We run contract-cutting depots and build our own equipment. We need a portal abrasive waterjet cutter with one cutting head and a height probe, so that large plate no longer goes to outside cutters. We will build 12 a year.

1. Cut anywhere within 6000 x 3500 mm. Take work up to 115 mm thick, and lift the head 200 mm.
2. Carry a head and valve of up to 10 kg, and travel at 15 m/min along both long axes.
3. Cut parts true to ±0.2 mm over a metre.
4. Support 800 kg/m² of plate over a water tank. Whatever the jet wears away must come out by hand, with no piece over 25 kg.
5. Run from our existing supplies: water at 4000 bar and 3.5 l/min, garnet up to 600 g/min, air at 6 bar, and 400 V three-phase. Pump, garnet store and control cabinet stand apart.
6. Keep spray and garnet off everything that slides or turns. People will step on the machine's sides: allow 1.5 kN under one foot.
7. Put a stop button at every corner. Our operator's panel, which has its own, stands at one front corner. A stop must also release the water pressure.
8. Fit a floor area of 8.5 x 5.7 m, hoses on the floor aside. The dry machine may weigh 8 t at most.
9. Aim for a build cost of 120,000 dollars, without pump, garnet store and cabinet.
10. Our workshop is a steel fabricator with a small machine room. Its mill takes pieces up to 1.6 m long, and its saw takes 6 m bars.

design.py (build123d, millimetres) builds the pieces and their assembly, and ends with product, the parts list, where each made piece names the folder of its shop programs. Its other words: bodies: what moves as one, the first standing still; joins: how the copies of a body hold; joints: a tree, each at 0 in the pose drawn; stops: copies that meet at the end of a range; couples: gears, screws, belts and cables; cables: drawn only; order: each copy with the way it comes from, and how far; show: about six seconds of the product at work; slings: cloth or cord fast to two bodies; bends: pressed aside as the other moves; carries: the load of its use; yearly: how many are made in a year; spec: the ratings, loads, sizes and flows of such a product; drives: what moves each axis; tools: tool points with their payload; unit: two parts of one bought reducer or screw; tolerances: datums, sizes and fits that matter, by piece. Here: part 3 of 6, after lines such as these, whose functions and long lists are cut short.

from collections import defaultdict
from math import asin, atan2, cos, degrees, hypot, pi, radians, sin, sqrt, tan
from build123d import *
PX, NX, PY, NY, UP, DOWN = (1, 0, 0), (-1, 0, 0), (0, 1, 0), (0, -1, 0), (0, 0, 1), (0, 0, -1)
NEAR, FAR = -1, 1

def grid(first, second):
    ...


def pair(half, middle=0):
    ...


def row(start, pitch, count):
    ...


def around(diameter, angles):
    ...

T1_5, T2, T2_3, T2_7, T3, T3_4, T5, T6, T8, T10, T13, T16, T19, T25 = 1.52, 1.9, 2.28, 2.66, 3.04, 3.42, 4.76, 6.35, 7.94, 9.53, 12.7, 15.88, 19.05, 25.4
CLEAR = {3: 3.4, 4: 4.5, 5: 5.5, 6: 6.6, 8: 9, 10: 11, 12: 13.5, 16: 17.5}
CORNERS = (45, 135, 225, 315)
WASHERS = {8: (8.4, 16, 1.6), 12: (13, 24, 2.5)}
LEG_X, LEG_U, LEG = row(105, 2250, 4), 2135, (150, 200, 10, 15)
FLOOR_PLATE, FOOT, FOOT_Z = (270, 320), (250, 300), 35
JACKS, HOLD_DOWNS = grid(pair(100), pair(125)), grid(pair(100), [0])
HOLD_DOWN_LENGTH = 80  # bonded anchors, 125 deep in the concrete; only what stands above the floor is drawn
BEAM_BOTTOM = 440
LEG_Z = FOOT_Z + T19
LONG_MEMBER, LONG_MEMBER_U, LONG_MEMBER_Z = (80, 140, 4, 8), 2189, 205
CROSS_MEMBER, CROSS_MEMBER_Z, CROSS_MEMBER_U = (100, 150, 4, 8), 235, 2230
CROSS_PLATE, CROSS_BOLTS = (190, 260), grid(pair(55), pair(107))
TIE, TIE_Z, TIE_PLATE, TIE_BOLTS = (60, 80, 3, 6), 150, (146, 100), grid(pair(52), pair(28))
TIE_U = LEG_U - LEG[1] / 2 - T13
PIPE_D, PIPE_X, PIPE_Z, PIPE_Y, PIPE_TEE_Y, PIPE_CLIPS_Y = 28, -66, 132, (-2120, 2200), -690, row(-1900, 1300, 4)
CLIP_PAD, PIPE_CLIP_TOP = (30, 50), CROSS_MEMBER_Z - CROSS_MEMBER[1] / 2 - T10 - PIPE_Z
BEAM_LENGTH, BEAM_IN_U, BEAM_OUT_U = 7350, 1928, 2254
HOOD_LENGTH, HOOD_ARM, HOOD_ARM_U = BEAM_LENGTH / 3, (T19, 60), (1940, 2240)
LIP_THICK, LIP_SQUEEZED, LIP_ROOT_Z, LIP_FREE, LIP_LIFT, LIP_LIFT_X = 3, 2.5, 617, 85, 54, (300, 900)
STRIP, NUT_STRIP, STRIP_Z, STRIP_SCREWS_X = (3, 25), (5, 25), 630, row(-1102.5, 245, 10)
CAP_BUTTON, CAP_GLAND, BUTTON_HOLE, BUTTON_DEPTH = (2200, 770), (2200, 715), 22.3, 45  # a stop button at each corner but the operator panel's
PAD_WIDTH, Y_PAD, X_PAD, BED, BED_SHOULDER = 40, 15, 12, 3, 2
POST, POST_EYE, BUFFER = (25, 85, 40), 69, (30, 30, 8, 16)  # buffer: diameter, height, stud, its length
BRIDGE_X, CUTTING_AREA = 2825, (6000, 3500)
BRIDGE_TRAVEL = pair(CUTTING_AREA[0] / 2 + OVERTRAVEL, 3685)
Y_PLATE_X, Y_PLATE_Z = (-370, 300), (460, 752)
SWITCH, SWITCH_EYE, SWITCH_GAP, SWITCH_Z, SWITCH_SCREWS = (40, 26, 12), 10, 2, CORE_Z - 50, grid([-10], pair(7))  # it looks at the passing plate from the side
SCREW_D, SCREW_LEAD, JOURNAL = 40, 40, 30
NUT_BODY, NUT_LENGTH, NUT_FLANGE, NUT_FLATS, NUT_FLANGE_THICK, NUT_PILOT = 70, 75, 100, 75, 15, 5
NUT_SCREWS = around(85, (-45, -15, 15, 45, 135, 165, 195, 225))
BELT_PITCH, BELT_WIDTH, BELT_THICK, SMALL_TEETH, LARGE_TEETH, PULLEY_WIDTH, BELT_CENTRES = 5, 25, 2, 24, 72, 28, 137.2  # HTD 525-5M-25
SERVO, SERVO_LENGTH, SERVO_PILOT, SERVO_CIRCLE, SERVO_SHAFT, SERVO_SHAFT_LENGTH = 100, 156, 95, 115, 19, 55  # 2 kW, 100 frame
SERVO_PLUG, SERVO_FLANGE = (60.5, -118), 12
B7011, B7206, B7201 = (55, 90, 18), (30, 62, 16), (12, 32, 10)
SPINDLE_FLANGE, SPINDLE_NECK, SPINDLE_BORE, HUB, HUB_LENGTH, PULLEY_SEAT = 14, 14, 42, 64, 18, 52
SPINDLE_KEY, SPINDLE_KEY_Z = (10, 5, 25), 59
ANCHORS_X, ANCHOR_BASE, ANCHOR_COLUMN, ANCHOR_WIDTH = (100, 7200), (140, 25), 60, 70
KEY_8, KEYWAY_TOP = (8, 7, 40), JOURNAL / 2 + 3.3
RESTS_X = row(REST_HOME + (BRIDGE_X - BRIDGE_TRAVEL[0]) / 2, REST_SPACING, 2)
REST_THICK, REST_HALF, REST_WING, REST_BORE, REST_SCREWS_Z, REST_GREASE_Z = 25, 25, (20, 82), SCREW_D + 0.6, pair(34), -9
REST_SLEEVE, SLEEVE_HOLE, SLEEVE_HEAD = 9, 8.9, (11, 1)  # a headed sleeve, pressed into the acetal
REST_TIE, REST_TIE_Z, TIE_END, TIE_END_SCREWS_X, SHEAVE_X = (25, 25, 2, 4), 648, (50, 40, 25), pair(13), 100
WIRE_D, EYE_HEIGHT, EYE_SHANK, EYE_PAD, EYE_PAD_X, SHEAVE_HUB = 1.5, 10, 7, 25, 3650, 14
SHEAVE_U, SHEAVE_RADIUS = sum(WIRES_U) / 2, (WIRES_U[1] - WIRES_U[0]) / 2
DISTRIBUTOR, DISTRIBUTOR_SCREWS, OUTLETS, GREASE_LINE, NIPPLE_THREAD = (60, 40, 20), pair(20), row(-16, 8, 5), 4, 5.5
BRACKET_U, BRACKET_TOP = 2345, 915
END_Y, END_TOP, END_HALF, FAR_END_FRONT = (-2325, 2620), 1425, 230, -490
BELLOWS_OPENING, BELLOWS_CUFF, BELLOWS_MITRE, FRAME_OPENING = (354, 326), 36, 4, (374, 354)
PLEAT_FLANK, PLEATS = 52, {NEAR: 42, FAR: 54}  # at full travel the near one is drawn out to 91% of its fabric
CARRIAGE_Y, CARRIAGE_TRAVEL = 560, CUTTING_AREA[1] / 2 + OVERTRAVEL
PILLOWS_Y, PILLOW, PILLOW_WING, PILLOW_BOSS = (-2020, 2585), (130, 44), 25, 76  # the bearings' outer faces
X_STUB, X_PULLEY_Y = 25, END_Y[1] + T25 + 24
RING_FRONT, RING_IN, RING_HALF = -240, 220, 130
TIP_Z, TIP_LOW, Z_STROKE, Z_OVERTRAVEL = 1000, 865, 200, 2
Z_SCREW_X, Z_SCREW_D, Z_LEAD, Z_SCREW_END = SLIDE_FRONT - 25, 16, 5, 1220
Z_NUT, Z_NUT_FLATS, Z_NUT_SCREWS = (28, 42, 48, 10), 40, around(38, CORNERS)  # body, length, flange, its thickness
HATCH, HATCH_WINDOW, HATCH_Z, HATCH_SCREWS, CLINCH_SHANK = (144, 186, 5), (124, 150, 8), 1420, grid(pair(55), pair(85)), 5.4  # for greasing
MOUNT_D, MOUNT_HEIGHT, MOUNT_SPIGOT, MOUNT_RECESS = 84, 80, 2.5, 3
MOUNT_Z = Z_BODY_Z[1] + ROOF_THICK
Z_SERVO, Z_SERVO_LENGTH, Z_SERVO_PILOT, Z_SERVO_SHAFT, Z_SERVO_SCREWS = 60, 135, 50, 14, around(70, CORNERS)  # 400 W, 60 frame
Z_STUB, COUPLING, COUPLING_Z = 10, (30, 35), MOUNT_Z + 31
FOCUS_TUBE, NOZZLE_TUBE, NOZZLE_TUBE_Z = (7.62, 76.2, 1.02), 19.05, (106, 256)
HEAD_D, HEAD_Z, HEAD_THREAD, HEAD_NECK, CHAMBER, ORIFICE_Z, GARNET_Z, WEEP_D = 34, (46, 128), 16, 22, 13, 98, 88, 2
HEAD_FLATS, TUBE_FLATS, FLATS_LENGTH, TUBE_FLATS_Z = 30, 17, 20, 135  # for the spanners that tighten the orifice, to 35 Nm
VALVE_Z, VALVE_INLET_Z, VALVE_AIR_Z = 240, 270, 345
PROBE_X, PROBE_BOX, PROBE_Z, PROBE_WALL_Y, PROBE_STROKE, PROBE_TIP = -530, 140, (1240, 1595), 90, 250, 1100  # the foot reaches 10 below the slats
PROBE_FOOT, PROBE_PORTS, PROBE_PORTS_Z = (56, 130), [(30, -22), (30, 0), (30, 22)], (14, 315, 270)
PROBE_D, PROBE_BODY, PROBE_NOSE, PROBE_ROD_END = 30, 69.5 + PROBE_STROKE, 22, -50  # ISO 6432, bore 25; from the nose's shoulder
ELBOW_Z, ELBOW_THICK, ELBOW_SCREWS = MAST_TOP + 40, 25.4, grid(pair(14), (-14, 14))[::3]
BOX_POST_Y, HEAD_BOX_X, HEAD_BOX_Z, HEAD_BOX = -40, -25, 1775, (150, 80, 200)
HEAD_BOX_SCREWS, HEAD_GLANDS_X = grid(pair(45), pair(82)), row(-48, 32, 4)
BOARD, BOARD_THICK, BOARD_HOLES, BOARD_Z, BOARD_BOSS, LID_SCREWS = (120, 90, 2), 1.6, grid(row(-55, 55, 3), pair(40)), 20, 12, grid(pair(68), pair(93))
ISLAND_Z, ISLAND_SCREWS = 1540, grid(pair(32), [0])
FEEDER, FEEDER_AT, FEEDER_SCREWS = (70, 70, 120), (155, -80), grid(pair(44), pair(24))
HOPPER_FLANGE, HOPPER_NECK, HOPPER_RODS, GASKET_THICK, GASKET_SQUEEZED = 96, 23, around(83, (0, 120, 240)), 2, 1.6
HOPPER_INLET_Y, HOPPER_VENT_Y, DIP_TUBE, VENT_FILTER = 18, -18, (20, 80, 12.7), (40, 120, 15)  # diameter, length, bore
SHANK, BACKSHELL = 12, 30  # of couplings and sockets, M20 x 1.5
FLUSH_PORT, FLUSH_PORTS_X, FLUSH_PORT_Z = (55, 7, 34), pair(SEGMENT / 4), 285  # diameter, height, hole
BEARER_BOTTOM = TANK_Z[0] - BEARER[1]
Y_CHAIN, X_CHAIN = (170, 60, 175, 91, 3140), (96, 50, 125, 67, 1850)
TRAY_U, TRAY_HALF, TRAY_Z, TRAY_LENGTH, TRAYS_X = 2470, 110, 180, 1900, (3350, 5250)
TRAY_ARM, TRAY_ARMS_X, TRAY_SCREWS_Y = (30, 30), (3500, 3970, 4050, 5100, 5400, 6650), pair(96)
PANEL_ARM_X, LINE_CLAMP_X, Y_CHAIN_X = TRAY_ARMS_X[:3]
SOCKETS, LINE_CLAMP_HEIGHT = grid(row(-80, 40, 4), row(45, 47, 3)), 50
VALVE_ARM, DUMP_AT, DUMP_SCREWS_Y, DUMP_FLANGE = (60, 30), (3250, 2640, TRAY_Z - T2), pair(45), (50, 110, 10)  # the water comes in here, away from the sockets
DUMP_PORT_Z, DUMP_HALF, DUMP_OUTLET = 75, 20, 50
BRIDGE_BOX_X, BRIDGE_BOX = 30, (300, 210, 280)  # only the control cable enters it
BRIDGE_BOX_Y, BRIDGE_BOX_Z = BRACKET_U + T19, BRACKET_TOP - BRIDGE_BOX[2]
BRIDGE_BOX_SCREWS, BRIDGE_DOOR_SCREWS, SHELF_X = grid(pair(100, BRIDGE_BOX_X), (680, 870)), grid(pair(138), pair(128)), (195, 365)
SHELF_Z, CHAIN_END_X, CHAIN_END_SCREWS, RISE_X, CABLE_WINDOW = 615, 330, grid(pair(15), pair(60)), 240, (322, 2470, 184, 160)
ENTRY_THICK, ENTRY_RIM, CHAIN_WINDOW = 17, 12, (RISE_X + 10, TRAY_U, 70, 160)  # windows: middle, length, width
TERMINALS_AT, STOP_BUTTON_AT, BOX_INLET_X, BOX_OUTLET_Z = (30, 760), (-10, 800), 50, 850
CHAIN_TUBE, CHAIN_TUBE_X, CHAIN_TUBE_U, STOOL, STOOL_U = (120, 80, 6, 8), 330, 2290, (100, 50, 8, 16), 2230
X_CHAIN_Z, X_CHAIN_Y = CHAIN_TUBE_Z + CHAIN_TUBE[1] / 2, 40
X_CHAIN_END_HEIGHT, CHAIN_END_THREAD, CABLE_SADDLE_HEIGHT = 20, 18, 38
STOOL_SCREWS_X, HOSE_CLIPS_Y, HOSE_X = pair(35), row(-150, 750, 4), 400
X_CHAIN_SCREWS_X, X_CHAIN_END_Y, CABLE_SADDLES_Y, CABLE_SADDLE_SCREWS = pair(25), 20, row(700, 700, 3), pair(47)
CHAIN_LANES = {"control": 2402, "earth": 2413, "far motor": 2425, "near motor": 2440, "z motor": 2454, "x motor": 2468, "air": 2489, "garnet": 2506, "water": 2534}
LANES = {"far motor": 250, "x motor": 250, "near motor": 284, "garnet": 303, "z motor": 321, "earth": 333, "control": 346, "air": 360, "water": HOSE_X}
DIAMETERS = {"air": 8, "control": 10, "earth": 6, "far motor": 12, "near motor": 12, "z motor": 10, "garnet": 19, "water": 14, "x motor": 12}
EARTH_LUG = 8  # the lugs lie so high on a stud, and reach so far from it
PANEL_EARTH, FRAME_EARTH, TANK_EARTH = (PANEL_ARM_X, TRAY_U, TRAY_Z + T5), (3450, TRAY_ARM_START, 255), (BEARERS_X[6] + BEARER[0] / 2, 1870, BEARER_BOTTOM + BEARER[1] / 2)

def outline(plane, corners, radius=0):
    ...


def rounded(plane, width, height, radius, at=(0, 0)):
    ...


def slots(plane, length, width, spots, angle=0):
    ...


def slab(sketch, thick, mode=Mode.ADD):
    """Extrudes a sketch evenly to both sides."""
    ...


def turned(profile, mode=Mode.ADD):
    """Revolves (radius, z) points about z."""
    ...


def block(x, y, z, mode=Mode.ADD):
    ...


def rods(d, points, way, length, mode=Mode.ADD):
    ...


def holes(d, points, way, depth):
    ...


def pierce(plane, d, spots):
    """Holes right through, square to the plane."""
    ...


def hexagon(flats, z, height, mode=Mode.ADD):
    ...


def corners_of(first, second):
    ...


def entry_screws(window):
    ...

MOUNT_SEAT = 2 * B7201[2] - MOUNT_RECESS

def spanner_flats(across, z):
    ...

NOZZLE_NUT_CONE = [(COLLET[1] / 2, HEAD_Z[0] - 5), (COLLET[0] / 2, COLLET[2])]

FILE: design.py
# ================================================================ Standard parts

CAP_HEAD = {3: (5.5, 2.5), 4: (7, 3), 5: (8.5, 4), 6: (10, 5), 8: (13, 6), 10: (16, 8), 12: (18, 10)}  # head, key
BUTTON_HEAD = {4: (7.6, 2.2, 2.5), 5: (9.5, 2.75, 3), 6: (10.5, 3.3, 4), 8: (14, 4.4, 5)}  # head, height, key
HEX_HEAD = {10: (16, 6.4), 12: (18, 7.5), 20: (30, 12.5)}


def make_cap_screw(size, length):
    with BuildPart() as part:
        turned([(0, -length), (size / 2, -length), (size / 2, 0), (CAP_HEAD[size][0] / 2, 0), (CAP_HEAD[size][0] / 2, size), (0, size)])
        hexagon(CAP_HEAD[size][1], 0.45 * size, size, Mode.SUBTRACT)
    return part.part


def make_button_screw(size, length):
    head, height, key = BUTTON_HEAD[size]
    with BuildPart() as part:
        turned([(0, -length), (size / 2, -length), (size / 2, 0), (head / 2, 0), (head / 2, 0.15 * height), (0.42 * head, 0.55 * height), (0.64 * key, height), (0, height)])
        hexagon(key, 0.4 * height, height, Mode.SUBTRACT)
    return part.part


def make_hex_bolt(size, length):
    with BuildPart() as part:
        rods(size, [(0, 0, 0)], DOWN, length)
        hexagon(HEX_HEAD[size][0], 0, HEX_HEAD[size][1])
    return part.part


def make_set_screw(size, length):
    with BuildPart() as part:
        rods(size, [(0, 0, 0)], DOWN, length)
        hexagon(size / 2, -2, 2, Mode.SUBTRACT)
    return part.part


def make_nut(size, flats, height):
    with BuildPart() as part:
        hexagon(flats, 0, height)
        pierce(Plane.XY, size, [(0, 0)])
    return part.part


def make_nylon_nut(size, flats, height, overall):
    with BuildPart() as part:
        hexagon(flats, 0, height)
        turned([(0, height), (0.47 * flats, height), (0.4 * flats, overall), (0, overall)])
        pierce(Plane.XY, size, [(0, 0)])
    return part.part


def make_dowel(d, length):
    with BuildPart() as part:
        rods(d, [(0, 0, 0)], UP, length)
        chamfer(part.edges().filter_by(GeomType.CIRCLE), d / 10)
    return part.part


def make_washer(size):
    bore, outside, thick = WASHERS[size]
    with BuildPart() as part:
        turned(corners_of((bore / 2, outside / 2), (0, thick)))
    return part.part


def make_threaded_rod(size, length):
    with BuildPart() as part:
        rods(size, [(0, 0, 0)], DOWN, length)
    return part.part


def make_floor_anchor():
    """Its resin fills the floor plate's hole too, so that it takes the drives' thrust in shear."""
    with BuildPart() as part:
        rods(16, [(0, 0, 0)], DOWN, HOLD_DOWN_LENGTH)
        rods(CLEAR[16] - 0.1, [(0, 0, -HOLD_DOWN_LENGTH)], UP, T16)
    return part.part


def make_rest_sleeve():
    """It takes the screw's preload, under which the plastic would creep; its head holds the rest to the plate."""
    wing, (head, thick) = REST_WING[0], SLEEVE_HEAD
    with BuildPart() as part:
        turned([(CLEAR[6] / 2, 0), (REST_SLEEVE / 2, 0), (REST_SLEEVE / 2, wing), (head / 2, wing), (head / 2, wing + thick), (CLEAR[6] / 2, wing + thick)])
    return part.part


def make_earth_stud():
    with BuildPart() as part:
        turned([(0, 0), (12, 0), (12, EARTH_LUG - 4), (EARTH_LUG, EARTH_LUG - 4), (EARTH_LUG, EARTH_LUG + 3), (4, EARTH_LUG + 3), (4, 21), (0, 21)])
        hexagon(13, EARTH_LUG + 3, 6.8)
    return part.part


def make_clinch_nut():
    with BuildPart() as part:
        turned([(2, -0.9), (CLINCH_SHANK / 2, -0.9), (CLINCH_SHANK / 2, 0), (3.95, 0), (3.95, 2), (2, 2)])
    return part.part


def nipple_head(z):
    hexagon(7, z, 3)
    turned([(0, z + 3), (2.4, z + 3), (2.4, z + 6), (3.25, z + 7.5), (2, z + 10), (0, z + 10)])


def make_grease_nipple():
    with BuildPart() as part:
        rods(6, [(0, 0, 0)], DOWN, NIPPLE_THREAD)
        nipple_head(0)
    return part.part


def make_distributor():
    """Lies under z = 0, on the inside of a wall through which its nipple stands out."""
    length, width, height = DISTRIBUTOR
    with BuildPart() as part:
        block(pair(length / 2), pair(width / 2), (-height, 0))
        rods(8, [(0, 0, 0)], UP, T19 + 3)
        nipple_head(T19 + 3)
        pierce(Plane.XY, CLEAR[5], grid(DISTRIBUTOR_SCREWS, [0]))
    return part.part


def make_eye_screw():
    with BuildPart() as part:
        turned([(0, -EYE_SHANK), (3, -EYE_SHANK), (3, 0), (6, 0), (6, 4), (0, 4)])
        rods(14, [(0, -2.5, EYE_HEIGHT)], PY, 5)
        pierce(Plane.XZ, 6, [(0, EYE_HEIGHT)])
    return part.part


def make_sheave():
    middle, root, rim = SHEAVE_HUB / 2, SHEAVE_RADIUS - WIRE_D / 2 - 0.1, 18
    lower = [(3.05, 0), (5, 0), (5, middle - 4), (rim, middle - 4), (rim, middle - 2), (root, middle - 0.9)]
    with BuildPart() as part:
        turned(lower + [(r, SHEAVE_HUB - z) for r, z in lower[::-1]])
    return part.part


def make_gland(size, flats, thread, height, bore):
    neck, cap = 0.475 * size, 0.56 * flats
    with BuildPart() as part:
        turned([(0, -thread), (size / 2, -thread), (size / 2, 0), (neck, 0), (neck, 0.22 * height), (cap, 0.22 * height), (cap, 0.76 * height), (neck, height), (0, height)])
        hexagon(flats, 0, 0.14 * height)
        pierce(Plane.XY, bore, [(0, 0)])
    return part.part


def make_key(key):
    """Lies along z, and stands from x = 0 outward."""
    with BuildPart() as part:
        extrude(slots(Plane.YZ, key[2], key[0], [(0, 0)], 90), amount=key[1])
    return part.part


def make_locknut(nut):
    with BuildPart() as part:
        turned([(nut[0] / 2, 0), (nut[1] / 2 - 3, 0), (nut[1] / 2, 2), (nut[1] / 2, nut[2]), (nut[0] / 2, nut[2])])
        with PolarLocations(nut[1] / 2, 4):
            Box(5, 6, 3 * nut[2], mode=Mode.SUBTRACT)
    return part.part


def make_inner_ring(bearing):
    """The inner ring with its cage of balls, which runs in the outer ring's groove."""
    bore, outside, width = bearing
    land, race = bore / 2 + (outside - bore) / 7, outside / 2 - (outside - bore) / 10 - 0.02
    with BuildPart() as part:
        turned([(bore / 2, 0), (land, 0), (land, width / 4), (race, width / 4), (race, 0.75 * width), (land, 0.75 * width), (land, width), (bore / 2, width)])
    return part.part


def make_outer_ring(bearing):
    bore, outside, width = bearing
    with BuildPart() as part:
        turned(corners_of((outside / 2 - (outside - bore) / 6, outside / 2), (0, width)))
        rods(outside - (outside - bore) / 5, [(0, 0, width / 4 - 0.02)], UP, width / 2 + 0.04, Mode.SUBTRACT)
    return part.part


def make_buffer(buffer):
    with BuildPart() as part:
        rods(buffer[0], [(0, 0, 0)], UP, buffer[1])
        fillet(part.edges().sort_by(Axis.Z)[-1], buffer[0] / 8)
        rods(buffer[2], [(0, 0, 0)], DOWN, buffer[3])
    return part.part


def make_levelling_foot():
    with BuildPart() as part:
        turned([(0, 0), (40, 0), (40, 10), (16, 24), (10, 24), (10, BEARER_BOTTOM + 15), (0, BEARER_BOTTOM + 15)])
        hexagon(30, BEARER_BOTTOM - T19 - 10, 10)  # its lock nut
    return part.part


def make_flush_port():
    d, height, hole = FLUSH_PORT
    with BuildPart() as part:
        turned([(0, -T3_4), (hole / 2 - 0.2, -T3_4), (hole / 2 - 0.2, 0), (d / 2, 0), (d / 2, height - 2), (d / 2 - 2, height), (0, height)])
        hexagon(17, 1, height, Mode.SUBTRACT)
    return part.part


# ================================================================ Guides, screws, motors and belts

def make_rail(rail, length, places):
    width, height, _, size, bore, depth = rail
    with BuildPart() as part:
        with BuildSketch(Plane.YZ):
            Rectangle(width, height, align=(Align.CENTER, Align.MIN))
            with Locations(*grid(pair(width / 2), [0.55 * height])):
                Circle(height / 7, mode=Mode.SUBTRACT)
        extrude(amount=length)
        with Locations(*[(x, 0, height) for x in places]):
            CounterBoreHole(CLEAR[size] / 2, bore / 2, depth)
    return part.part


def make_rail_bed(rail, length, places):
    """The master moulds the rail's seat, and a shoulder on each side of it."""
    with BuildPart() as part:
        block((0, length), pair(PAD_WIDTH / 2), (-BED, BED_SHOULDER))
        block((0, length), pair(rail[0] / 2), (0, BED_SHOULDER), Mode.SUBTRACT)
        pierce(Plane.XY, CLEAR[rail[3]], grid(places, [0]))
    return part.part


def make_guide_block(rail, guide):
    width, length, height, under, pitch, size, depth = guide
    with BuildPart() as part:
        block(pair(0.35 * length), pair(width / 2), (under, height))
        block(pair(length / 2), pair(width / 2 - 1), (under, height - 1))
        block(pair(length / 2), pair(rail[0] / 2 + 0.05), (0, rail[1] + 0.05), Mode.SUBTRACT)
        with Locations(*[(0, y, 0.55 * rail[1]) for y in pair(rail[0] / 2)]):
            Cylinder(rail[1] / 7 - 0.05, length, rotation=(0, 90, 0))
        holes(size, [(x, y, height) for x, y in grid(pair(pitch / 2), pair(pitch / 2))], DOWN, depth)
    return part.part

Y_SCREW_HALF = (ANCHORS_X[1] - ANCHORS_X[0]) / 2
Y_SCREW_END = Y_SCREW_HALF + ANCHOR_COLUMN / 2 + 14


def make_y_screw():
    shoulder = Y_SCREW_HALF - ANCHOR_COLUMN / 2 - 2  # stands off the anchor, so that the nuts can stretch the screw
    with BuildPart() as part:
        turned([(0, 0), (SCREW_D / 2, 0), (SCREW_D / 2, shoulder), (JOURNAL / 2, shoulder), (JOURNAL / 2, Y_SCREW_END - 1), (JOURNAL / 2 - 1, Y_SCREW_END), (0, Y_SCREW_END)])
        extrude(slots(Plane.YZ.offset(JOURNAL / 2 - 4), KEY_8[2], KEY_8[0], [(0, Y_SCREW_HALF)], 90), amount=KEY_8[1], mode=Mode.SUBTRACT)
        mirror(about=Plane.XY)
    return part.part


X_KEY, X_KEY_Y, LOCK_THREAD = (8, 7, 25), X_PULLEY_Y + PULLEY_WIDTH / 2, 10


def make_x_screw():
    (near, far), inset, end = PILLOWS_Y, 2 * B7206[2], X_PULLEY_Y + PULLEY_WIDTH + 2
    with BuildPart() as part:
        turned([(0, near - LOCK_THREAD), (JOURNAL / 2, near - LOCK_THREAD), (JOURNAL / 2, near + inset), (SCREW_D / 2, near + inset), (SCREW_D / 2, far - inset),
                (JOURNAL / 2, far - inset), (JOURNAL / 2, far + LOCK_THREAD), (X_STUB / 2, far + LOCK_THREAD), (X_STUB / 2, end - 1), (X_STUB / 2 - 1, end), (0, end)])
        extrude(slots(Plane.YZ.offset(X_STUB / 2 - 4), X_KEY[2], X_KEY[0], [(0, X_KEY_Y)], 90), amount=X_KEY[1], mode=Mode.SUBTRACT)
    return part.part


def make_ball_nut():
    """z = 0 is the flange's face on the pilot's side."""
    with BuildPart() as part:
        rods(NUT_FLANGE, [(0, 0, 0)], DOWN, NUT_FLANGE_THICK)
        block(pair(NUT_FLANGE), pair(NUT_FLATS / 2), (-NUT_FLANGE_THICK, 0), Mode.INTERSECT)
        rods(NUT_BODY, [(0, 0, NUT_PILOT)], DOWN, NUT_PILOT + NUT_FLANGE_THICK + NUT_LENGTH)
        pierce(Plane.XY, SCREW_D + 0.1, [(0, 0)])
        pierce(Plane.XY, CLEAR[8], NUT_SCREWS)
    return part.part


Z_JOURNAL_Z = (MOUNT_Z - MOUNT_RECESS, MOUNT_Z + MOUNT_SEAT)


def make_z_screw():
    bottom, top = Z_JOURNAL_Z
    with BuildPart() as part:
        turned([(0, Z_SCREW_END), (Z_SCREW_D / 2, Z_SCREW_END), (Z_SCREW_D / 2, bottom), (B7201[0] / 2, bottom), (B7201[0] / 2, top + 12), (Z_STUB / 2, top + 12),
                (Z_STUB / 2, COUPLING_Z + 15), (0, COUPLING_Z + 15)])
    return part.part


def make_z_ball_nut():
    with BuildPart() as part:
        rods(Z_NUT[2], [(0, 0, 0)], UP, Z_NUT[3])
        block(pair(Z_NUT_FLATS / 2), pair(Z_NUT[2]), (0, Z_NUT[3]), Mode.INTERSECT)
        rods(Z_NUT[0], [(0, 0, Z_NUT[3])], DOWN, Z_NUT[1])
        pierce(Plane.XY, Z_SCREW_D + 0.1, [(0, 0)])
        pierce(Plane.XY, CLEAR[5], Z_NUT_SCREWS)
        holes(6, [(-Z_NUT_FLATS / 2, 0, Z_NUT[3] / 2)], PX, NIPPLE_THREAD + 1)
    return part.part


def make_coupling():
    with BuildPart() as part:
        turned([(Z_STUB / 2, 0), (COUPLING[0] / 2, 0), (COUPLING[0] / 2, 12), (12, 12), (12, 23), (COUPLING[0] / 2, 23), (COUPLING[0] / 2, COUPLING[1]),
                (Z_SERVO_SHAFT / 2, COUPLING[1]), (Z_SERVO_SHAFT / 2, 17), (Z_STUB / 2, 17)])
        for z in (0, 23):
            block((0, COUPLING[0]), pair(0.5), (z, z + 12), Mode.SUBTRACT)
    return part.part


def servo_case(side, length, flange, pilot, shaft, rotor):
    """z = 0 is the flange's face. The case holds stator, bearings and encoder."""
    with BuildSketch(Plane.XY.offset(-flange)) as case:
        Rectangle(side, side)
        chamfer(case.vertices(), side / 3.55)
    extrude(case.sketch, amount=flange - length)
    extrude(rounded(Plane.XY, side, side, side / 15), amount=-flange)
    rods(pilot, [(0, 0, 0)], UP, 3)
    holes(shaft + 0.1, [(0, 0, 3)], DOWN, 0.85 * length)
    holes(rotor + 1, [(0, 0, -0.15 * length)], DOWN, 0.55 * length)


def servo_rotor(length, shaft, stub, rotor):
    rods(shaft, [(0, 0, stub)], DOWN, stub + 0.8 * length)
    rods(rotor, [(0, 0, -0.15 * length - 0.05)], DOWN, 0.55 * length - 0.1)


def make_servo():
    with BuildPart() as part:
        servo_case(SERVO, SERVO_LENGTH, SERVO_FLANGE, SERVO_PILOT, SERVO_SHAFT, 50)
        pierce(Plane.XY, CLEAR[8], around(SERVO_CIRCLE, CORNERS))
        block((SERVO / 2, SERVO_PLUG[0] + 11), pair(13), pair(13, SERVO_PLUG[1]))
    return part.part


def make_servo_rotor():
    with BuildPart() as part:
        servo_rotor(SERVO_LENGTH, SERVO_SHAFT, SERVO_SHAFT_LENGTH, 50)
        block((0, SERVO_SHAFT / 2 + 2.5), pair(3), (12, SERVO_SHAFT_LENGTH - 3))  # its key, 6 x 6
    return part.part


Z_PLUG = (Z_SERVO / 2 + 22, -110)


def make_z_servo():
    with BuildPart() as part:
        servo_case(Z_SERVO, Z_SERVO_LENGTH, 7, Z_SERVO_PILOT, Z_SERVO_SHAFT, 28)
        pierce(Plane.XY, CLEAR[5], Z_SERVO_SCREWS)
        rods(22, [(Z_SERVO / 2, 0, Z_PLUG[1])], PX, Z_PLUG[0] - Z_SERVO / 2)
    return part.part


def make_z_servo_rotor():
    with BuildPart() as part:
        servo_rotor(Z_SERVO_LENGTH, Z_SERVO_SHAFT, 30, 28)
    return part.part


def tip_radius(teeth):
    return teeth * BELT_PITCH / pi / 2 - 0.57


def toothed(teeth):
    with BuildSketch() as wheel:
        Circle(tip_radius(teeth))
        with PolarLocations(tip_radius(teeth) - 0.55, teeth):
            Circle(1.6, mode=Mode.SUBTRACT)
    extrude(wheel.sketch, amount=PULLEY_WIDTH)


def keyed_bore(d, key_width, key_top):
    pierce(Plane.XY, d, [(0, 0)])
    block((0, key_top), pair(key_width / 2), pair(2 * PULLEY_WIDTH), Mode.SUBTRACT)


def make_motor_pulley():
    with BuildPart() as part:
        toothed(SMALL_TEETH)
        rods(44, [(0, 0, -1.5), (0, 0, PULLEY_WIDTH)], UP, 1.5)
        keyed_bore(SERVO_SHAFT, 6, SERVO_SHAFT / 2 + 2.8)
        holes(4, [(0, 0, PULLEY_WIDTH / 2)], NX, 25)
    return part.part


def make_nut_pulley():
    with BuildPart() as part:
        toothed(LARGE_TEETH)
        rods(HUB, [(0, 0, 0)], DOWN, HUB_LENGTH)
        keyed_bore(PULLEY_SEAT, SPINDLE_KEY[0], PULLEY_SEAT / 2 + SPINDLE_KEY[1] / 2 + 0.3)
    return part.part


def make_screw_pulley():
    with BuildPart() as part:
        toothed(LARGE_TEETH)
        rods(50, [(0, 0, 0)], DOWN, HUB_LENGTH)
        keyed_bore(X_STUB, X_KEY[0], X_STUB / 2 + 3.3)
        holes(6, [(0, 0, -HUB_LENGTH / 2)], NX, 30)
    return part.part


def make_belt():
    """From the large pulley along -x to the small one; drawn to the pulleys' tips."""
    lean = asin((tip_radius(LARGE_TEETH) - tip_radius(SMALL_TEETH)) / BELT_CENTRES)
    with BuildPart() as part:
        with BuildSketch():
            for grow, mode in ((BELT_THICK, Mode.ADD), (0, Mode.SUBTRACT)):
                large, small = tip_radius(LARGE_TEETH) + grow, tip_radius(SMALL_TEETH) + grow
                a, b = (-large * sin(lean), large * cos(lean)), (-BELT_CENTRES - small * sin(lean), small * cos(lean))
                with BuildLine():
                    Line(a, b)
                    ThreePointArc(b, (-BELT_CENTRES - small, 0), (b[0], -b[1]))
                    Line((b[0], -b[1]), (a[0], -a[1]))
                    ThreePointArc((a[0], -a[1]), (large, 0), a)
                make_face(mode=mode)
        extrude(amount=BELT_WIDTH / 2, both=True)
    return part.part


def make_switch():
    """Stands on z = 0, and senses upward."""
    length, width, height = SWITCH
    with BuildPart() as part:
        extrude(rounded(Plane.XY, length, width, 2), amount=height)
        with Locations(*[(x, y, height) for x, y in SWITCH_SCREWS]):
            CounterBoreHole(CLEAR[3] / 2, 3, 4)
    return part.part


# ================================================================ Seals, bellows and chains

def make_lip(side):
    """Hangs over the slot, and is lifted where the carriage's arm passes."""
    def section(x, lift):
        inner, (out, down) = BEAM_OUT_U, (sin(radians(lift)), cos(radians(lift)))
        tip, top = (inner + 0.2 + LIP_FREE * out, LIP_ROOT_Z - LIP_FREE * down), STRIP_Z + STRIP[1] / 2
        knee = (inner + LIP_THICK, LIP_ROOT_Z + LIP_THICK * tan(radians(lift / 2)) - 1)
        corners = [(inner, top), (inner, LIP_ROOT_Z - 1), tip, (tip[0] + LIP_THICK * down, tip[1] + LIP_THICK * out), knee, (inner + LIP_THICK, top)]
        return outline(Plane.YZ.offset(x), [(side * u, z) for u, z in corners])

    near, far = LIP_LIFT_X
    stations = [(0, 0), (BRIDGE_X - far, 0), (BRIDGE_X - near, LIP_LIFT), (BRIDGE_X + near, LIP_LIFT), (BRIDGE_X + far, 0), (BEAM_LENGTH, 0)]
    with BuildPart() as part:
        loft([section(*station) for station in stations], ruled=True)
        pierce(Plane.XZ, CLEAR[5], [((k + 0.5) * HOOD_LENGTH + x, STRIP_Z) for k, x in grid(range(3), STRIP_SCREWS_X)])
    return part.part


def make_bellows(side):
    """Along z from the end plate to the carriage's frame, with mitred corners and a flat cuff at each end."""
    length, folds = abs(END_Y[side > 0] - CARRIAGE_Y) - RING_HALF - T3, 2 * PLEATS[side]
    (hole, high), depth = (size / 2 for size in BELLOWS_OPENING), sqrt(PLEAT_FLANK ** 2 - (length / folds) ** 2)
    cuff = hole + BELLOWS_CUFF
    radii = [cuff, *[hole + PLEAT_FLANK - depth * (k % 2) for k in range(1, folds)], cuff]
    zigzag = [(r, 2 + (length - 4) * k / folds) for k, r in enumerate(radii)]
    inside = [(hole, 1), (cuff - 1, 1), *[(r - 1, z) for r, z in zigzag], (cuff - 1, length - 1), (hole, length - 1)]
    half = [(hole, high - BELLOWS_MITRE), (hole - BELLOWS_MITRE, high), (BELLOWS_MITRE - hole, high), (-hole, high - BELLOWS_MITRE)]
    with BuildPart() as part:
        with BuildLine() as frame:
            Polyline((hole, 0), *half, *[(-x, -y) for x, y in half], close=True)
        sweep(outline(Plane.XZ, [(hole, 0), (cuff, 0), *zigzag, (cuff, length), (hole, length), *inside[::-1]]), frame.line, transition=Transition.RIGHT)
    return part.part


def chain_turn(chain, moving_end):
    """Where the chain's bend stands, from its fixed end."""
    return (chain[4] + moving_end) / 2


def make_chain(chain, moving_end, screws, dividers=()):
    width, height, radius, pitch, _ = chain
    turn, lead, band = chain_turn(chain, moving_end), 30, 10
    lower, bend, upper = turn + lead, pi * radius, turn - moving_end + lead

    def link(s):
        angle = min(max(s - lower, 0), bend) / radius
        x = turn + min(s - lower, 0) + radius * sin(angle) - max(s - lower - bend, 0)
        return Location((x, height / 2 + radius * (1 - cos(angle))), degrees(angle))

    with BuildSketch(Plane.XZ) as side:
        with Locations((turn, height / 2 + radius)):
            Circle(radius + height / 2)
            Circle(radius - height / 2, mode=Mode.SUBTRACT)
            Rectangle(2 * radius, 4 * radius, align=(Align.MAX, Align.CENTER), mode=Mode.SUBTRACT)
        for run, z in ((lower, 0), (upper, 2 * radius)):
            with Locations((turn, z)):
                Rectangle(run, height, align=(Align.MAX, Align.MIN))
    links = row(1.5 * pitch, pitch, int((lower + bend + upper) / pitch) - 1)
    with BuildPart() as part:
        for y in (width / 2, band - width / 2):
            extrude(Pos(0, y, 0) * side.sketch, amount=band, dir=NY)
        for y in dividers:
            slab(Pos(0, y, 0) * side.sketch, 3)
        block(pair(lead), pair(max(width / 2, screws[1] + 9)), (0, 4))
        pierce(Plane.XY.offset(4), CLEAR[6], grid([0], screws))
        with Locations(*[Plane.XZ.location * link(s) * Pos(0, (-1) ** k * (height / 2 - 4)) for k, s in enumerate(links)]):
            Box(pitch / 3, 6, width - 2 * band)
    return part.part


Y_CHAIN_END = BRIDGE_X + CHAIN_END_X - Y_CHAIN_X
X_CHAIN_END = X_CHAIN_Y - CARRIAGE_Y - X_CHAIN_END_Y
Y_CHAIN_END_HEIGHT = SHELF_Z - TRAY_Z - 2 * Y_CHAIN[2] - Y_CHAIN[1]


def make_chain_end(width, height, screws):
    """The chain's moving end piece, down from the face that it is screwed to."""
    with BuildPart() as part:
        block(pair(26), pair(width / 2), (0.05 - height, 0))
        holes(6, [(x, y, 0) for x, y in screws], DOWN, CHAIN_END_THREAD)
    return part.part


# ================================================================ Head, probe and feeder units

def make_focusing_tube():
    d, length, bore = FOCUS_TUBE
    with BuildPart() as part:
        turned([(bore / 2, 0), (1.8, 0), (d / 2, 10), (d / 2, length), (2.5, length), (bore / 2, length - 7)])
    return part.part


def make_collet():
    """Drawn as the nut's cone squeezes it, a little closer than the tube."""
    (large, top), (small, bottom), bore = *NOZZLE_NUT_CONE, FOCUS_TUBE[0] / 2 - 0.04
    with BuildPart() as part:
        turned([(bore, bottom), (small, bottom), (large, top), (large, HEAD_Z[0]), (bore, HEAD_Z[0])])
        block((0, large), pair(0.4), (bottom, HEAD_Z[0]), Mode.SUBTRACT)
    return part.part


def make_mixing_chamber():
    with BuildPart() as part:
        turned([(2.5, FOCUS_TUBE[1]), (CHAMBER / 2 - 0.01, FOCUS_TUBE[1]), (CHAMBER / 2 - 0.01, ORIFICE_Z), (1, ORIFICE_Z), (1, ORIFICE_Z - 4), (3.5, ORIFICE_Z - 5), (3.5, FOCUS_TUBE[1] + 6)])
        holes(4, [(0, 0, GARNET_Z)], NY, CHAMBER)
        block(pair(CHAMBER), (CHAMBER / 2 - 1, CHAMBER), pair(3, GARNET_Z), Mode.SUBTRACT)  # the set screw's flat
    return part.part


def make_orifice():
    """The nozzle tube seals on its narrow land, which it presses harder than the water does."""
    top, outside, land = NOZZLE_TUBE_Z[0], CHAMBER / 2 - 0.01, 2.4
    with BuildPart() as part:
        turned([(1, ORIFICE_Z), (outside, ORIFICE_Z), (outside, top - 0.5), (land + 0.5, top - 0.5), (land, top), (0.18, top), (0.18, top - 1), (1, top - 2)])
    return part.part


def make_nozzle_tube():
    (bottom, top), thread = NOZZLE_TUBE_Z, HEAD_THREAD / 2
    with BuildPart() as part:
        turned([(1.6, bottom), (thread, bottom), (thread, HEAD_Z[1] + 3), (NOZZLE_TUBE / 2, HEAD_Z[1] + 3), (NOZZLE_TUBE / 2, VALVE_Z - 3), (thread, VALVE_Z - 3), (thread, top), (1.6, top)])
        spanner_flats(TUBE_FLATS, TUBE_FLATS_Z)
    return part.part


def make_jet_valve():
    with BuildPart() as part:
        block(pair(17), pair(17), (VALVE_Z, VALVE_Z + 55))
        turned([(0, VALVE_Z + 55), (13, VALVE_Z + 55), (13, VALVE_Z + 75), (35, VALVE_Z + 85), (35, VALVE_Z + 120), (37, VALVE_Z + 120), (37, VALVE_Z + 142), (33, VALVE_Z + 146), (0, VALVE_Z + 146)])
        rods(19, [(0, 0, VALVE_INLET_Z)], NX, 38)
        rods(11, [(0, 0, VALVE_AIR_Z)], NY, 50)
        holes(HEAD_THREAD, [(0, 0, VALVE_Z)], UP, NOZZLE_TUBE_Z[1] - VALVE_Z)
        holes(3.2, [(0, 0, VALVE_Z)], UP, VALVE_INLET_Z - VALVE_Z + 2)
        holes(3.2, [(0, 0, VALVE_INLET_Z)], NX, 38)
    return part.part


def make_dump_valve():
    """A tee in the pressure line. Air holds its needle shut; without air, its spring opens the line to the drain."""
    with BuildPart() as part:
        extrude(rounded(Plane.XY, *DUMP_FLANGE[:2], 5), amount=DUMP_FLANGE[2])
        block(pair(DUMP_HALF), pair(DUMP_HALF), (0, 100))
        turned([(0, 100), (13, 100), (13, 115), (32, 122), (32, 170), (0, 170)])
        rods(19, [(0, 0, DUMP_PORT_Z)], PX, DUMP_OUTLET)
        rods(14, [(0, 0, 35)], NX, 50)  # drain
        rods(11, [(0, 0, 145)], NX, 48)  # pilot air
        holes(20, [(-DUMP_HALF, 0, DUMP_PORT_Z)], PX, SHANK + 1)
        holes(3.2, [(-DUMP_HALF, 0, DUMP_PORT_Z)], PX, DUMP_HALF + DUMP_OUTLET)
        holes(6, [(0, 0, 35)], NX, 50)
        pierce(Plane.XY, CLEAR[8], grid([0], DUMP_SCREWS_Y))
    return part.part


def make_vent_filter():
    d, length, bore = VENT_FILTER
    with BuildPart() as part:
        turned([(bore / 2, -SHANK), (10, -SHANK), (10, 0), (d / 2, 0), (d / 2, length - 3), (d / 2 - 3, length), (0, length), (0, length - 4), (d / 2 - 4, length - 4), (d / 2 - 4, 12), (bore / 2, 4)])
    return part.part


def make_garnet_barb():
    with BuildPart() as part:
        turned([(2, -10), (4, -10), (4, 0), (6, 0), (6, 6), (3.5, 6), (3.5, 14), (4.2, 14), (3, 24), (2, 24)])
    return part.part


def make_probe_cylinder():
    with BuildPart() as part:
        turned([(5.05, -PROBE_NOSE), (11, -PROBE_NOSE), (11, 0), (PROBE_D / 2, 0), (PROBE_D / 2, PROBE_BODY), (11, PROBE_BODY), (11, PROBE_BODY + PROBE_NOSE), (0, PROBE_BODY + PROBE_NOSE),
                (0, PROBE_STROKE + 36), (12.5, PROBE_STROKE + 36), (12.5, 20), (5.05, 20)])
        for (x, y), z in zip(PROBE_PORTS, PROBE_PORTS_Z):
            rods(12, [(x, y, z)], DOWN, 12)
            rods(8, [(x, y, z - 6)], (-x, -y, 0), hypot(x, y) - 13.5)
    return part.part


def make_probe_rod():
    with BuildPart() as part:
        turned([(0, PROBE_ROD_END), (5, PROBE_ROD_END), (5, PROBE_STROKE + 20), (12.45, PROBE_STROKE + 20), (12.45, PROBE_STROKE + 36), (0, PROBE_STROKE + 36)])
    return part.part


FEEDER_FLANGE, FEEDER_OUTLET_Z, FEEDER_PLUG_Z = 8, 40, 80


def make_metering_unit():
    with BuildPart() as part:
        extrude(rounded(Plane.XY, FEEDER[0], FEEDER[1], 6), amount=FEEDER[2])
        extrude(rounded(Plane.XY, 104, 64, 6), amount=FEEDER_FLANGE)
        rods(10, [(0, 0, FEEDER_OUTLET_Z)], NY, 55)
        rods(15, [(0, 0, FEEDER_PLUG_Z)], NX, 50)
        holes(20, [(0, 0, FEEDER[2])], DOWN, HOPPER_NECK + 2)
        holes(12, [(0, 0, FEEDER[2])], DOWN, FEEDER[2] - FEEDER_OUTLET_Z + 4)
        holes(6, [(0, 0, FEEDER_OUTLET_Z)], NY, 55)
        pierce(Plane.XY, CLEAR[6], FEEDER_SCREWS)
    return part.part


ISLAND = (76, 40, 50)


def make_valve_island():
    with BuildPart() as part:
        block(pair(ISLAND[0] / 2), (-ISLAND[1], 0), pair(ISLAND[2] / 2))
        block(pair(1), (-ISLAND[1], -15), pair(ISLAND[2] / 2), Mode.SUBTRACT)
        pierce(Plane.XZ, CLEAR[5], ISLAND_SCREWS)
    return part.part


def make_elbow_block():
    with BuildPart() as part:
        block((0, ELBOW_THICK), pair(22), pair(22))
        rods(19, [(ELBOW_THICK / 2, 0, 22)], UP, 22)
        rods(19, [(ELBOW_THICK / 2, -22, 0)], NY, 22)
        holes(3.2, [(ELBOW_THICK / 2, 0, -1.6)], UP, 46)
        holes(3.2, [(ELBOW_THICK / 2, 1.6, 0)], NY, 46)
        pierce(Plane.YZ, CLEAR[6], ELBOW_SCREWS)
    return part.part


def make_fitting(nose, length, bore, backshell=0):
    """A panel socket or coupling with an M20 x 1.5 shank. A socket's backshell seals its contacts, and grips the cable."""
    with BuildPart() as part:
        rods(20, [(0, 0, 0)], DOWN, SHANK)
        rods(18, [(0, 0, 0)], DOWN, SHANK + backshell)
        hexagon(25, 0, 6)
        rods(nose, [(0, 0, 6)], UP, length)
        pierce(Plane.XY, bore, [(0, 0)])
    return part.part


# ================================================================ Boxes and small units

HEAD_BOX_WALL, HEAD_LID = 3, 3


def make_head_box():
    (width, depth, height), wall = HEAD_BOX, HEAD_BOX_WALL
    with BuildPart() as part:
        extrude(rounded(Plane.XZ, width, height, 6), amount=depth - HEAD_LID)
        extrude(rounded(Plane.XZ.offset(wall), width - 2 * wall, height - 2 * wall, 3), amount=depth, mode=Mode.SUBTRACT)
        rods(11, [(x, -wall, z) for x, z in LID_SCREWS], NY, depth - HEAD_LID - wall)
        rods(7, [(x, 0, BOARD_Z + z) for x, z in BOARD_HOLES], NY, BOARD_BOSS)
        holes(4, [(x, HEAD_LID - depth, z) for x, z in LID_SCREWS], PY, 12)
        holes(3, [(x, -BOARD_BOSS, BOARD_Z + z) for x, z in BOARD_HOLES], PY, 9)
        rods(11, [(x, 0, z) for x, z in HEAD_BOX_SCREWS], NY, 10)
        holes(5, [(x, 0, z) for x, z in HEAD_BOX_SCREWS], NY, 8)  # blind, so that the box stays tight
        holes(16.2, [(x, -depth / 2, -height / 2) for x in HEAD_GLANDS_X], UP, wall)
    return part.part


def make_head_box_lid():
    with BuildPart() as part:
        extrude(rounded(Plane.XZ, HEAD_BOX[0], HEAD_BOX[2], 6), amount=HEAD_LID)
        pierce(Plane.XZ, CLEAR[4], LID_SCREWS)
    return part.part


BOX_WALL, BOX_RIM, TERMINAL_SCREWS = 1.5, 24, pair(55)


def make_bridge_box():
    """From its back out along y, in the bridge's x and z."""
    width, depth, height = BRIDGE_BOX
    x, z, front = pair(width / 2, BRIDGE_BOX_X), (BRIDGE_BOX_Z, BRACKET_TOP), depth - BOX_WALL
    with BuildPart() as part:
        block(x, (0, front), z)
        block((x[0] + BOX_WALL, x[1] - BOX_WALL), (BOX_WALL, front - 8), (z[0] + BOX_WALL, z[1] - BOX_WALL), Mode.SUBTRACT)
        block((x[0] + BOX_RIM, x[1] - BOX_RIM), (front - 8, front), (z[0] + BOX_RIM, z[1] - BOX_RIM), Mode.SUBTRACT)
        rods(12, [(TERMINALS_AT[0] + a, 0, TERMINALS_AT[1]) for a in TERMINAL_SCREWS], PY, 12)
        holes(5, [(TERMINALS_AT[0] + a, 12, TERMINALS_AT[1]) for a in TERMINAL_SCREWS], NY, 10)
        holes(CLEAR[10], [(a, 0, b) for a, b in BRIDGE_BOX_SCREWS], PY, BOX_WALL)
        holes(6, [(BRIDGE_BOX_X + a, front, sum(z) / 2 + b) for a, b in BRIDGE_DOOR_SCREWS], NY, 8)
        holes(20.5, [(BOX_INLET_X, CHAIN_LANES["control"] - BRIDGE_BOX_Y, z[0])], UP, BOX_WALL)
        holes(20.5, [(x[1], CHAIN_LANES["control"] - BRIDGE_BOX_Y, BOX_OUTLET_Z)], NX, BOX_WALL)
    return part.part


def make_bridge_box_door():
    middle = BRIDGE_BOX_Z + BRIDGE_BOX[2] / 2
    with BuildPart() as part:
        extrude(rounded(Plane.XZ, BRIDGE_BOX[0], BRIDGE_BOX[2], 3, (BRIDGE_BOX_X, middle)), amount=BOX_WALL)
        pierce(Plane.XZ, CLEAR[6], [(BRIDGE_BOX_X + x, middle + z) for x, z in BRIDGE_DOOR_SCREWS])
        pierce(Plane.XZ, BUTTON_HOLE, [STOP_BUTTON_AT])
    return part.part


def make_entry_plate(window, lanes, screw_hole):
    """Shuts a window of the shelf or the saddle; its grommets grip each line."""
    x, y, length, width = window
    with BuildPart() as part:
        extrude(rounded(Plane.XY, length + 2 * ENTRY_RIM, width + 2 * ENTRY_RIM, 5, (x, y)), amount=ENTRY_THICK)
        pierce(Plane.XY, screw_hole, entry_screws(window))
        for line, lane in lanes.items():
            pierce(Plane.XY, DIAMETERS[line] + 0.6, [(lane, CHAIN_LANES[line])])
    return part.part


def make_terminal_strip():
    with BuildPart() as part:
        block(pair(65), (0, 1), pair(17.5))
        with Locations(*[(x, 1, 0) for x in row(-38.5, 7, 12)]):
            Box(6.2, 38, 48, align=(Align.CENTER, Align.MIN, Align.CENTER))
        pierce(Plane.XZ, CLEAR[5], grid(TERMINAL_SCREWS, [0]))
    return part.part


def make_stop_button():
    with BuildPart() as part:
        turned([(0, -BUTTON_DEPTH), (11, -BUTTON_DEPTH), (11, 0), (15, 0), (15, 10), (10, 10), (10, 18), (20, 18), (20, 27), (12, 33), (0, 34)])
    return part.part


def make_cable_saddle():
    with BuildPart() as part:
        block(pair(55), pair(10), (0, CABLE_SADDLE_HEIGHT))
        for name in ("garnet", "z motor", "earth", "control", "air"):
            pierce(Plane.XZ, DIAMETERS[name] + 0.4, [(LANES[name] - CHAIN_TUBE_X, X_CHAIN[1] / 2)])
        pierce(Plane.XY, CLEAR[6], grid(CABLE_SADDLE_SCREWS, [0]))
    return part.part


def make_line_clamp():
    """Takes the chain's pull off the sockets."""
    with BuildPart() as part:
        block(pair(10), pair(TRAY_HALF - 6), (0, LINE_CLAMP_HEIGHT))
        for line, lane in CHAIN_LANES.items():
            pierce(Plane.YZ, DIAMETERS[line] + 0.4, [(lane - TRAY_U, Y_CHAIN[1] / 2)])
        pierce(Plane.XY, CLEAR[6], grid([0], TRAY_SCREWS_Y))
    return part.part


def make_hose_clip():
    reach = HOSE_X - CHAIN_TUBE_X - CHAIN_TUBE[0] / 2
    with BuildPart() as part:
        rods(2 * reach, [(reach, -8, 0)], PY, 16)
        block((0, 2), pair(8), (0, 26))
        pierce(Plane.XZ, DIAMETERS["water"] + 0.4, [(reach, 0)])
        holes(CLEAR[6], [(0, 0, 18)], PX, 2)
    return part.part


def make_pipe_clip():
    with BuildPart() as part:
        rods(PIPE_D + 8, [(0, -10, 0)], PY, 20)
        rods(13, [(0, 0, 0)], UP, PIPE_CLIP_TOP)
        rods(8, [(0, 0, PIPE_CLIP_TOP)], UP, 10)
        pierce(Plane.XZ, PIPE_D, [(0, 0)])
    return part.part


def make_pipe_tee():
    with BuildPart() as part:
        rods(PIPE_D + 14, [(0, -30, 0)], PY, 60)
        rods(26, [(0, 0, 0)], NX, 60)
        pierce(Plane.XZ, PIPE_D, [(0, 0)])
        holes(10, [(0, 0, 0)], NX, 60)
    return part.part


def make_pipe_cap():
    with BuildPart() as part:
        turned([(0, 3), (PIPE_D / 2 + 2, 3), (PIPE_D / 2 + 2, -22), (PIPE_D / 2, -22), (PIPE_D / 2, 0), (0, 0)])
    return part.part


def make_wash_gun():
    """Its barrel lies across the holster, and its grip hangs inside."""
    with BuildPart() as part:
        slab(outline(Plane.YZ, [(-80, 0), (-22, 0), (-30, -200), (10, -200), (22, 0), (90, 0), (90, 16), (30, 28), (-80, 28)], 4), 34)
        rods(20, [(0, -10, -200)], DOWN, 25)
    return part.part


def make_ball_valve(bore, length):
    """Along z from its welding end, with its lever beside it."""
    with BuildPart() as part:
        turned([(bore / 2, 0), (0.6 * bore, 0), (0.6 * bore, 0.25 * length), (0.85 * bore, 0.3 * length), (0.85 * bore, 0.7 * length), (0.6 * bore, 0.75 * length), (0.6 * bore, length), (bore / 2, length)])
        rods(0.3 * bore, [(0.8 * bore, 0, length / 2)], PX, 0.6 * bore)
        block((1.3 * bore, 1.4 * bore), (-0.2 * bore, 3 * bore), pair(0.22 * bore, length / 2))
    return part.part


def make_sheet(sheet):
    with BuildPart() as part:
        block(pair(sheet[0] / 2), pair(sheet[1] / 2), (0, sheet[2]))
    return part.part


# ================================================================ Where each copy stands, what joins it, and when it goes on

places, bodies, joins = defaultdict(list), defaultdict(list), []
ON_BRIDGE, ON_CARRIAGE, ON_SLIDE = Pos(BRIDGE_X, 0, 0), Pos(BRIDGE_X, CARRIAGE_Y, 0), Pos(BRIDGE_X, CARRIAGE_Y, TIP_Z)
ORIGINS = {"frame": Pos(), "bridge": ON_BRIDGE, "carriage": ON_CARRIAGE, "slide": ON_SLIDE, "probe": ON_CARRIAGE, "z screw": ON_CARRIAGE, "x screw": ON_BRIDGE, "x motor": ON_BRIDGE,
           "near nut": ON_BRIDGE, "far nut": ON_BRIDGE, "near motor": ON_BRIDGE, "far motor": ON_BRIDGE, "near rests": Pos(), "far rests": Pos()}
SIDE_NAME = {NEAR: "near", FAR: "far"}


def back(way):
    return tuple(-v for v in way)


def aim(point, way, across=None):
    """A place whose z points along way, and whose x points across."""
    return Plane(point, x_dir=across or (PX if way[0] == 0 else UP), z_dir=way).location


def turn_x(side):
    return Rot(0 if side == FAR else 180, 0, 0)


def turn_z(side):
    return Rot(0, 0, 0 if side == FAR else 180)


def place(piece, body, *spots):
    """Adds copies of a piece to a body, and gives their names."""
    names = []
    for spot in spots:
        places[piece].append(ORIGINS[body] * (spot if isinstance(spot, Location) else Pos(*spot)))
        names.append(f"{piece}-{len(places[piece])}")
    bodies[body] += names
    return names


def one(piece, body, spot=(0, 0, 0)):
    return place(piece, body, spot)[0]


def join(kind, copies, *others):
    joins.extend([a, b, kind] for a in ([copies] if isinstance(copies, str) else copies) for b in others)


def put(copies, way=UP, travel=100, *then):
    """then: where there is little room, the moves that lead on outward."""
    route = {"path": [tuple(travel * v for v in way), *then]} if then else {"from": way, "travel": travel}
    return {"put": [copies] if isinstance(copies, str) else list(copies), **route}


def each(copies, way=UP, travel=100):
    return [put(copy, way, travel) for copy in copies]


def group(name, steps, way=UP, travel=100):
    return [{"group": name, "steps": steps}, put("@" + name, way, travel)]


def screws(kind, size, length, body, points, way, *then):
    """Screws whose heads bear at the points, and whose shanks point along way."""
    return put(place(f"{kind} M{size}x{length}", body, *[aim(p, back(way)) for p in points]), back(way), length + 2, *then)


def washered(kind, size, length, body, points, way):
    """Screws in slots, each on a washer that lies at its point."""
    heads = [Vector(*p) - Vector(way) * WASHERS[size][2] for p in points]
    return [put(place(f"Washer M{size}", body, *[aim(p, back(way)) for p in points]), back(way), 20), screws(kind, size, length, body, heads, way)]


def earth_stud(body, point, way, welded_to):
    stud = one("Earth stud", body, aim(point, way))
    join("weld", stud, welded_to)
    return put(stud, way, 30)


def dowels(d, length, body, points, way, pressed_in, *then):
    """Dowels whose outer ends lie at the points."""
    names = place(f"Dowel {d}x{length}", body, *[aim(p, way) for p in points])
    join("press", names, pressed_in)
    return put(names, back(way), length + (25 if then else 15), *then)


def bearing_pair(size, width, fixed, turning, point, way, travel):
    """A matched pair, back to back, from point along way; the deeper one goes in first."""
    spots = [aim(Vector(point) + Vector(way) * width * k, way) for k in (1, 0)]
    return [put([one(f"Outer ring {size}", fixed, spot), one(f"Inner ring {size}", turning, spot)], back(way), travel) for spot in spots]


def poured(copies):
    return {"put": copies, "in_place": "poured"}


def greaser(body, point, way, across):
    """A distributor on the inside of a wall, with its nipple standing out along way."""
    spot = aim(point, way, across)
    heads = [(spot * Pos(x, 0, -DISTRIBUTOR[2])).position for x in DISTRIBUTOR_SCREWS]
    return [put(one("Grease distributor", body, spot), back(way), 50), screws("Cap screw", 5, 30, body, heads, way)]

def side_frame(s):
    u, name = s * LEG_U, SIDE_NAME[s]
    legs = [one("Corner leg", "frame", Pos(LEG_X[0], u, LEG_Z)), *place("Middle leg", "frame", *[Pos(x, u, LEG_Z) * turn_z(s) for x in LEG_X[1:3]]),
            one("Corner leg", "frame", Pos(LEG_X[3], u, LEG_Z) * Rot(0, 0, 180))]
    feet = place("Foot plate", "frame", *[(x, u, FOOT_Z) for x in LEG_X])
    caps = place("Leg cap", "frame", *[Pos(x, u, BEAM_BOTTOM) * turn_z(s) for x in LEG_X])
    members = place("Long member", "frame", *[((a + b) / 2, s * LONG_MEMBER_U, LONG_MEMBER_Z) for a, b in zip(LEG_X, LEG_X[1:])])
    welding = [put(legs[0])]
    for k, member in enumerate(members):
        join("weld", member, legs[k], legs[k + 1])
        welding += [put(member, PX), put(legs[k + 1], PX)]
    for leg, foot, cap in zip(legs, feet, caps):
        join("weld", leg, foot, cap)
    welding += [put(feet, DOWN), put(caps)]
    if s == FAR:
        arms = place("Tray arm", "frame", *[(x, TRAY_U, TRAY_Z - T2 - TRAY_ARM[1] / 2) for x in TRAY_ARMS_X])
        for arm, x in zip(arms, TRAY_ARMS_X):
            join("weld", arm, members[1 if x < LEG_X[2] else 2])
        arms.append(one("Valve arm", "frame", DUMP_AT))
        join("weld", arms[-1], members[1])
        welding += [put(arms, PY), earth_stud("frame", FRAME_EARTH, PY, members[1])]
    jacks = [(x + a, u + b) for x in LEG_X for a, b in JACKS]
    nuts, bolts = place("Jack nut", "frame", *[(x, y, LEG_Z) for x, y in jacks]), place("Hex bolt M20x60", "frame", *[(x, y, T16 + 60) for x, y in jacks])
    welding += [put(nuts, UP, 12), put(bolts[::2], UP, 62, (0, -600, 0)), put(bolts[1::2], UP, 62, (0, 600, 0))]
    plates, studs = place("Floor plate", "frame", *[(x, u, 0) for x in LEG_X]), []
    for plate, x in zip(plates, LEG_X):
        studs += place("Hold-down stud", "frame", *[(x + a, u + b, HOLD_DOWN_LENGTH) for a, b in HOLD_DOWNS])
        join("glue", studs[-len(HOLD_DOWNS):], plate)
    return [put(plates), put(studs, UP, 20), *group(f"{name} side frame", welding, UP, 500),
            *[put(place("Hold-down nut", "frame", *[(x + a, u + b, LEG_Z) for x in LEG_X]), UP, 30, (4 * a, s * 600, 0)) for a, b in HOLD_DOWNS]]


def cross_members():
    steps = []
    for k, (x, out) in enumerate(((LEG_X[0], -1), (LEG_X[3], 1))):
        face = x + out * LEG[0] / 2
        middle = face + out * (T13 + CROSS_MEMBER[0] / 2)
        member = one("Cross member", "frame", Pos(middle, 0, CROSS_MEMBER_Z) * turn_z(-out))
        plates = place("Cross plate", "frame", *[(face + out * T13 / 2, u, CROSS_MEMBER_Z) for u in pair(LEG_U)])
        caps = place("Member cap", "frame", *[(middle, u, CROSS_MEMBER_Z) for u in pair(CROSS_MEMBER_U + T5 / 2)])
        join("weld", plates + caps, member)
        building = [put(member), put(plates, (-out, 0, 0)), put(caps[0], NY), put(caps[1], PY)]
        if k == 0:
            clips, pipe = place("Pipe clip", "frame", *[(PIPE_X, y, PIPE_Z) for y in PIPE_CLIPS_Y]), one("Wash pipe", "frame", (PIPE_X, 0, PIPE_Z))
            tee, cap = one("Pipe tee", "frame", (PIPE_X, PIPE_TEE_Y, PIPE_Z)), one("Pipe cap", "frame", aim((PIPE_X, PIPE_Y[0], PIPE_Z), NY))
            pads = place("Clip pad", "frame", *[(PIPE_X, y, PIPE_Z + PIPE_CLIP_TOP) for y in PIPE_CLIPS_Y])
            join("weld", pads, member)
            join("clamp", clips, pipe)
            join("crimp", [tee, cap], pipe)
            building += [put(pads, DOWN, 20), put(clips, DOWN, 40), put(tee, DOWN, 60), put(pipe, PY, 4500), put(cap, NY, 40)]
        steps += [*group(f"cross member {k + 1}", building, (out, 0, 0), 300),
                  screws("Hex bolt", 10, 25, "frame", [(face + out * T13, u + y, CROSS_MEMBER_Z + z) for u in pair(LEG_U) for y, z in CROSS_BOLTS], (-out, 0, 0))]
    for k, x in enumerate(LEG_X[1:3]):
        tie, plates = one("Tie", "frame", (x, 0, TIE_Z)), place("Tie plate", "frame", *[(x, u, TIE_Z) for u in pair(TIE_U + T13 / 2)])
        join("weld", plates, tie)
        steps += group(f"tie {k + 1}", [put(tie), put(plates[0], NY), put(plates[1], PY)], PX, 400)
        steps += [screws("Hex bolt", 10, 25, "frame", [(x + a, s * TIE_U, TIE_Z + z) for a, z in TIE_BOLTS], (0, s, 0), (0, -s * 900, 600)) for s in (NEAR, FAR)]
    return steps


POSTS_X = (BRIDGE_TRAVEL[0] + Y_PLATE_X[0] - BUFFER[1] - POST[0] / 2, BRIDGE_TRAVEL[1] + Y_PLATE_X[1] + BUFFER[1] + POST[0] / 2)
HOODS_X, REST_ENDS = row(HOOD_LENGTH / 2, HOOD_LENGTH, 3), list(zip(RESTS_X, (1, -1)))
SHEAVES_X = [x + way * SHEAVE_X for x, way in REST_ENDS]
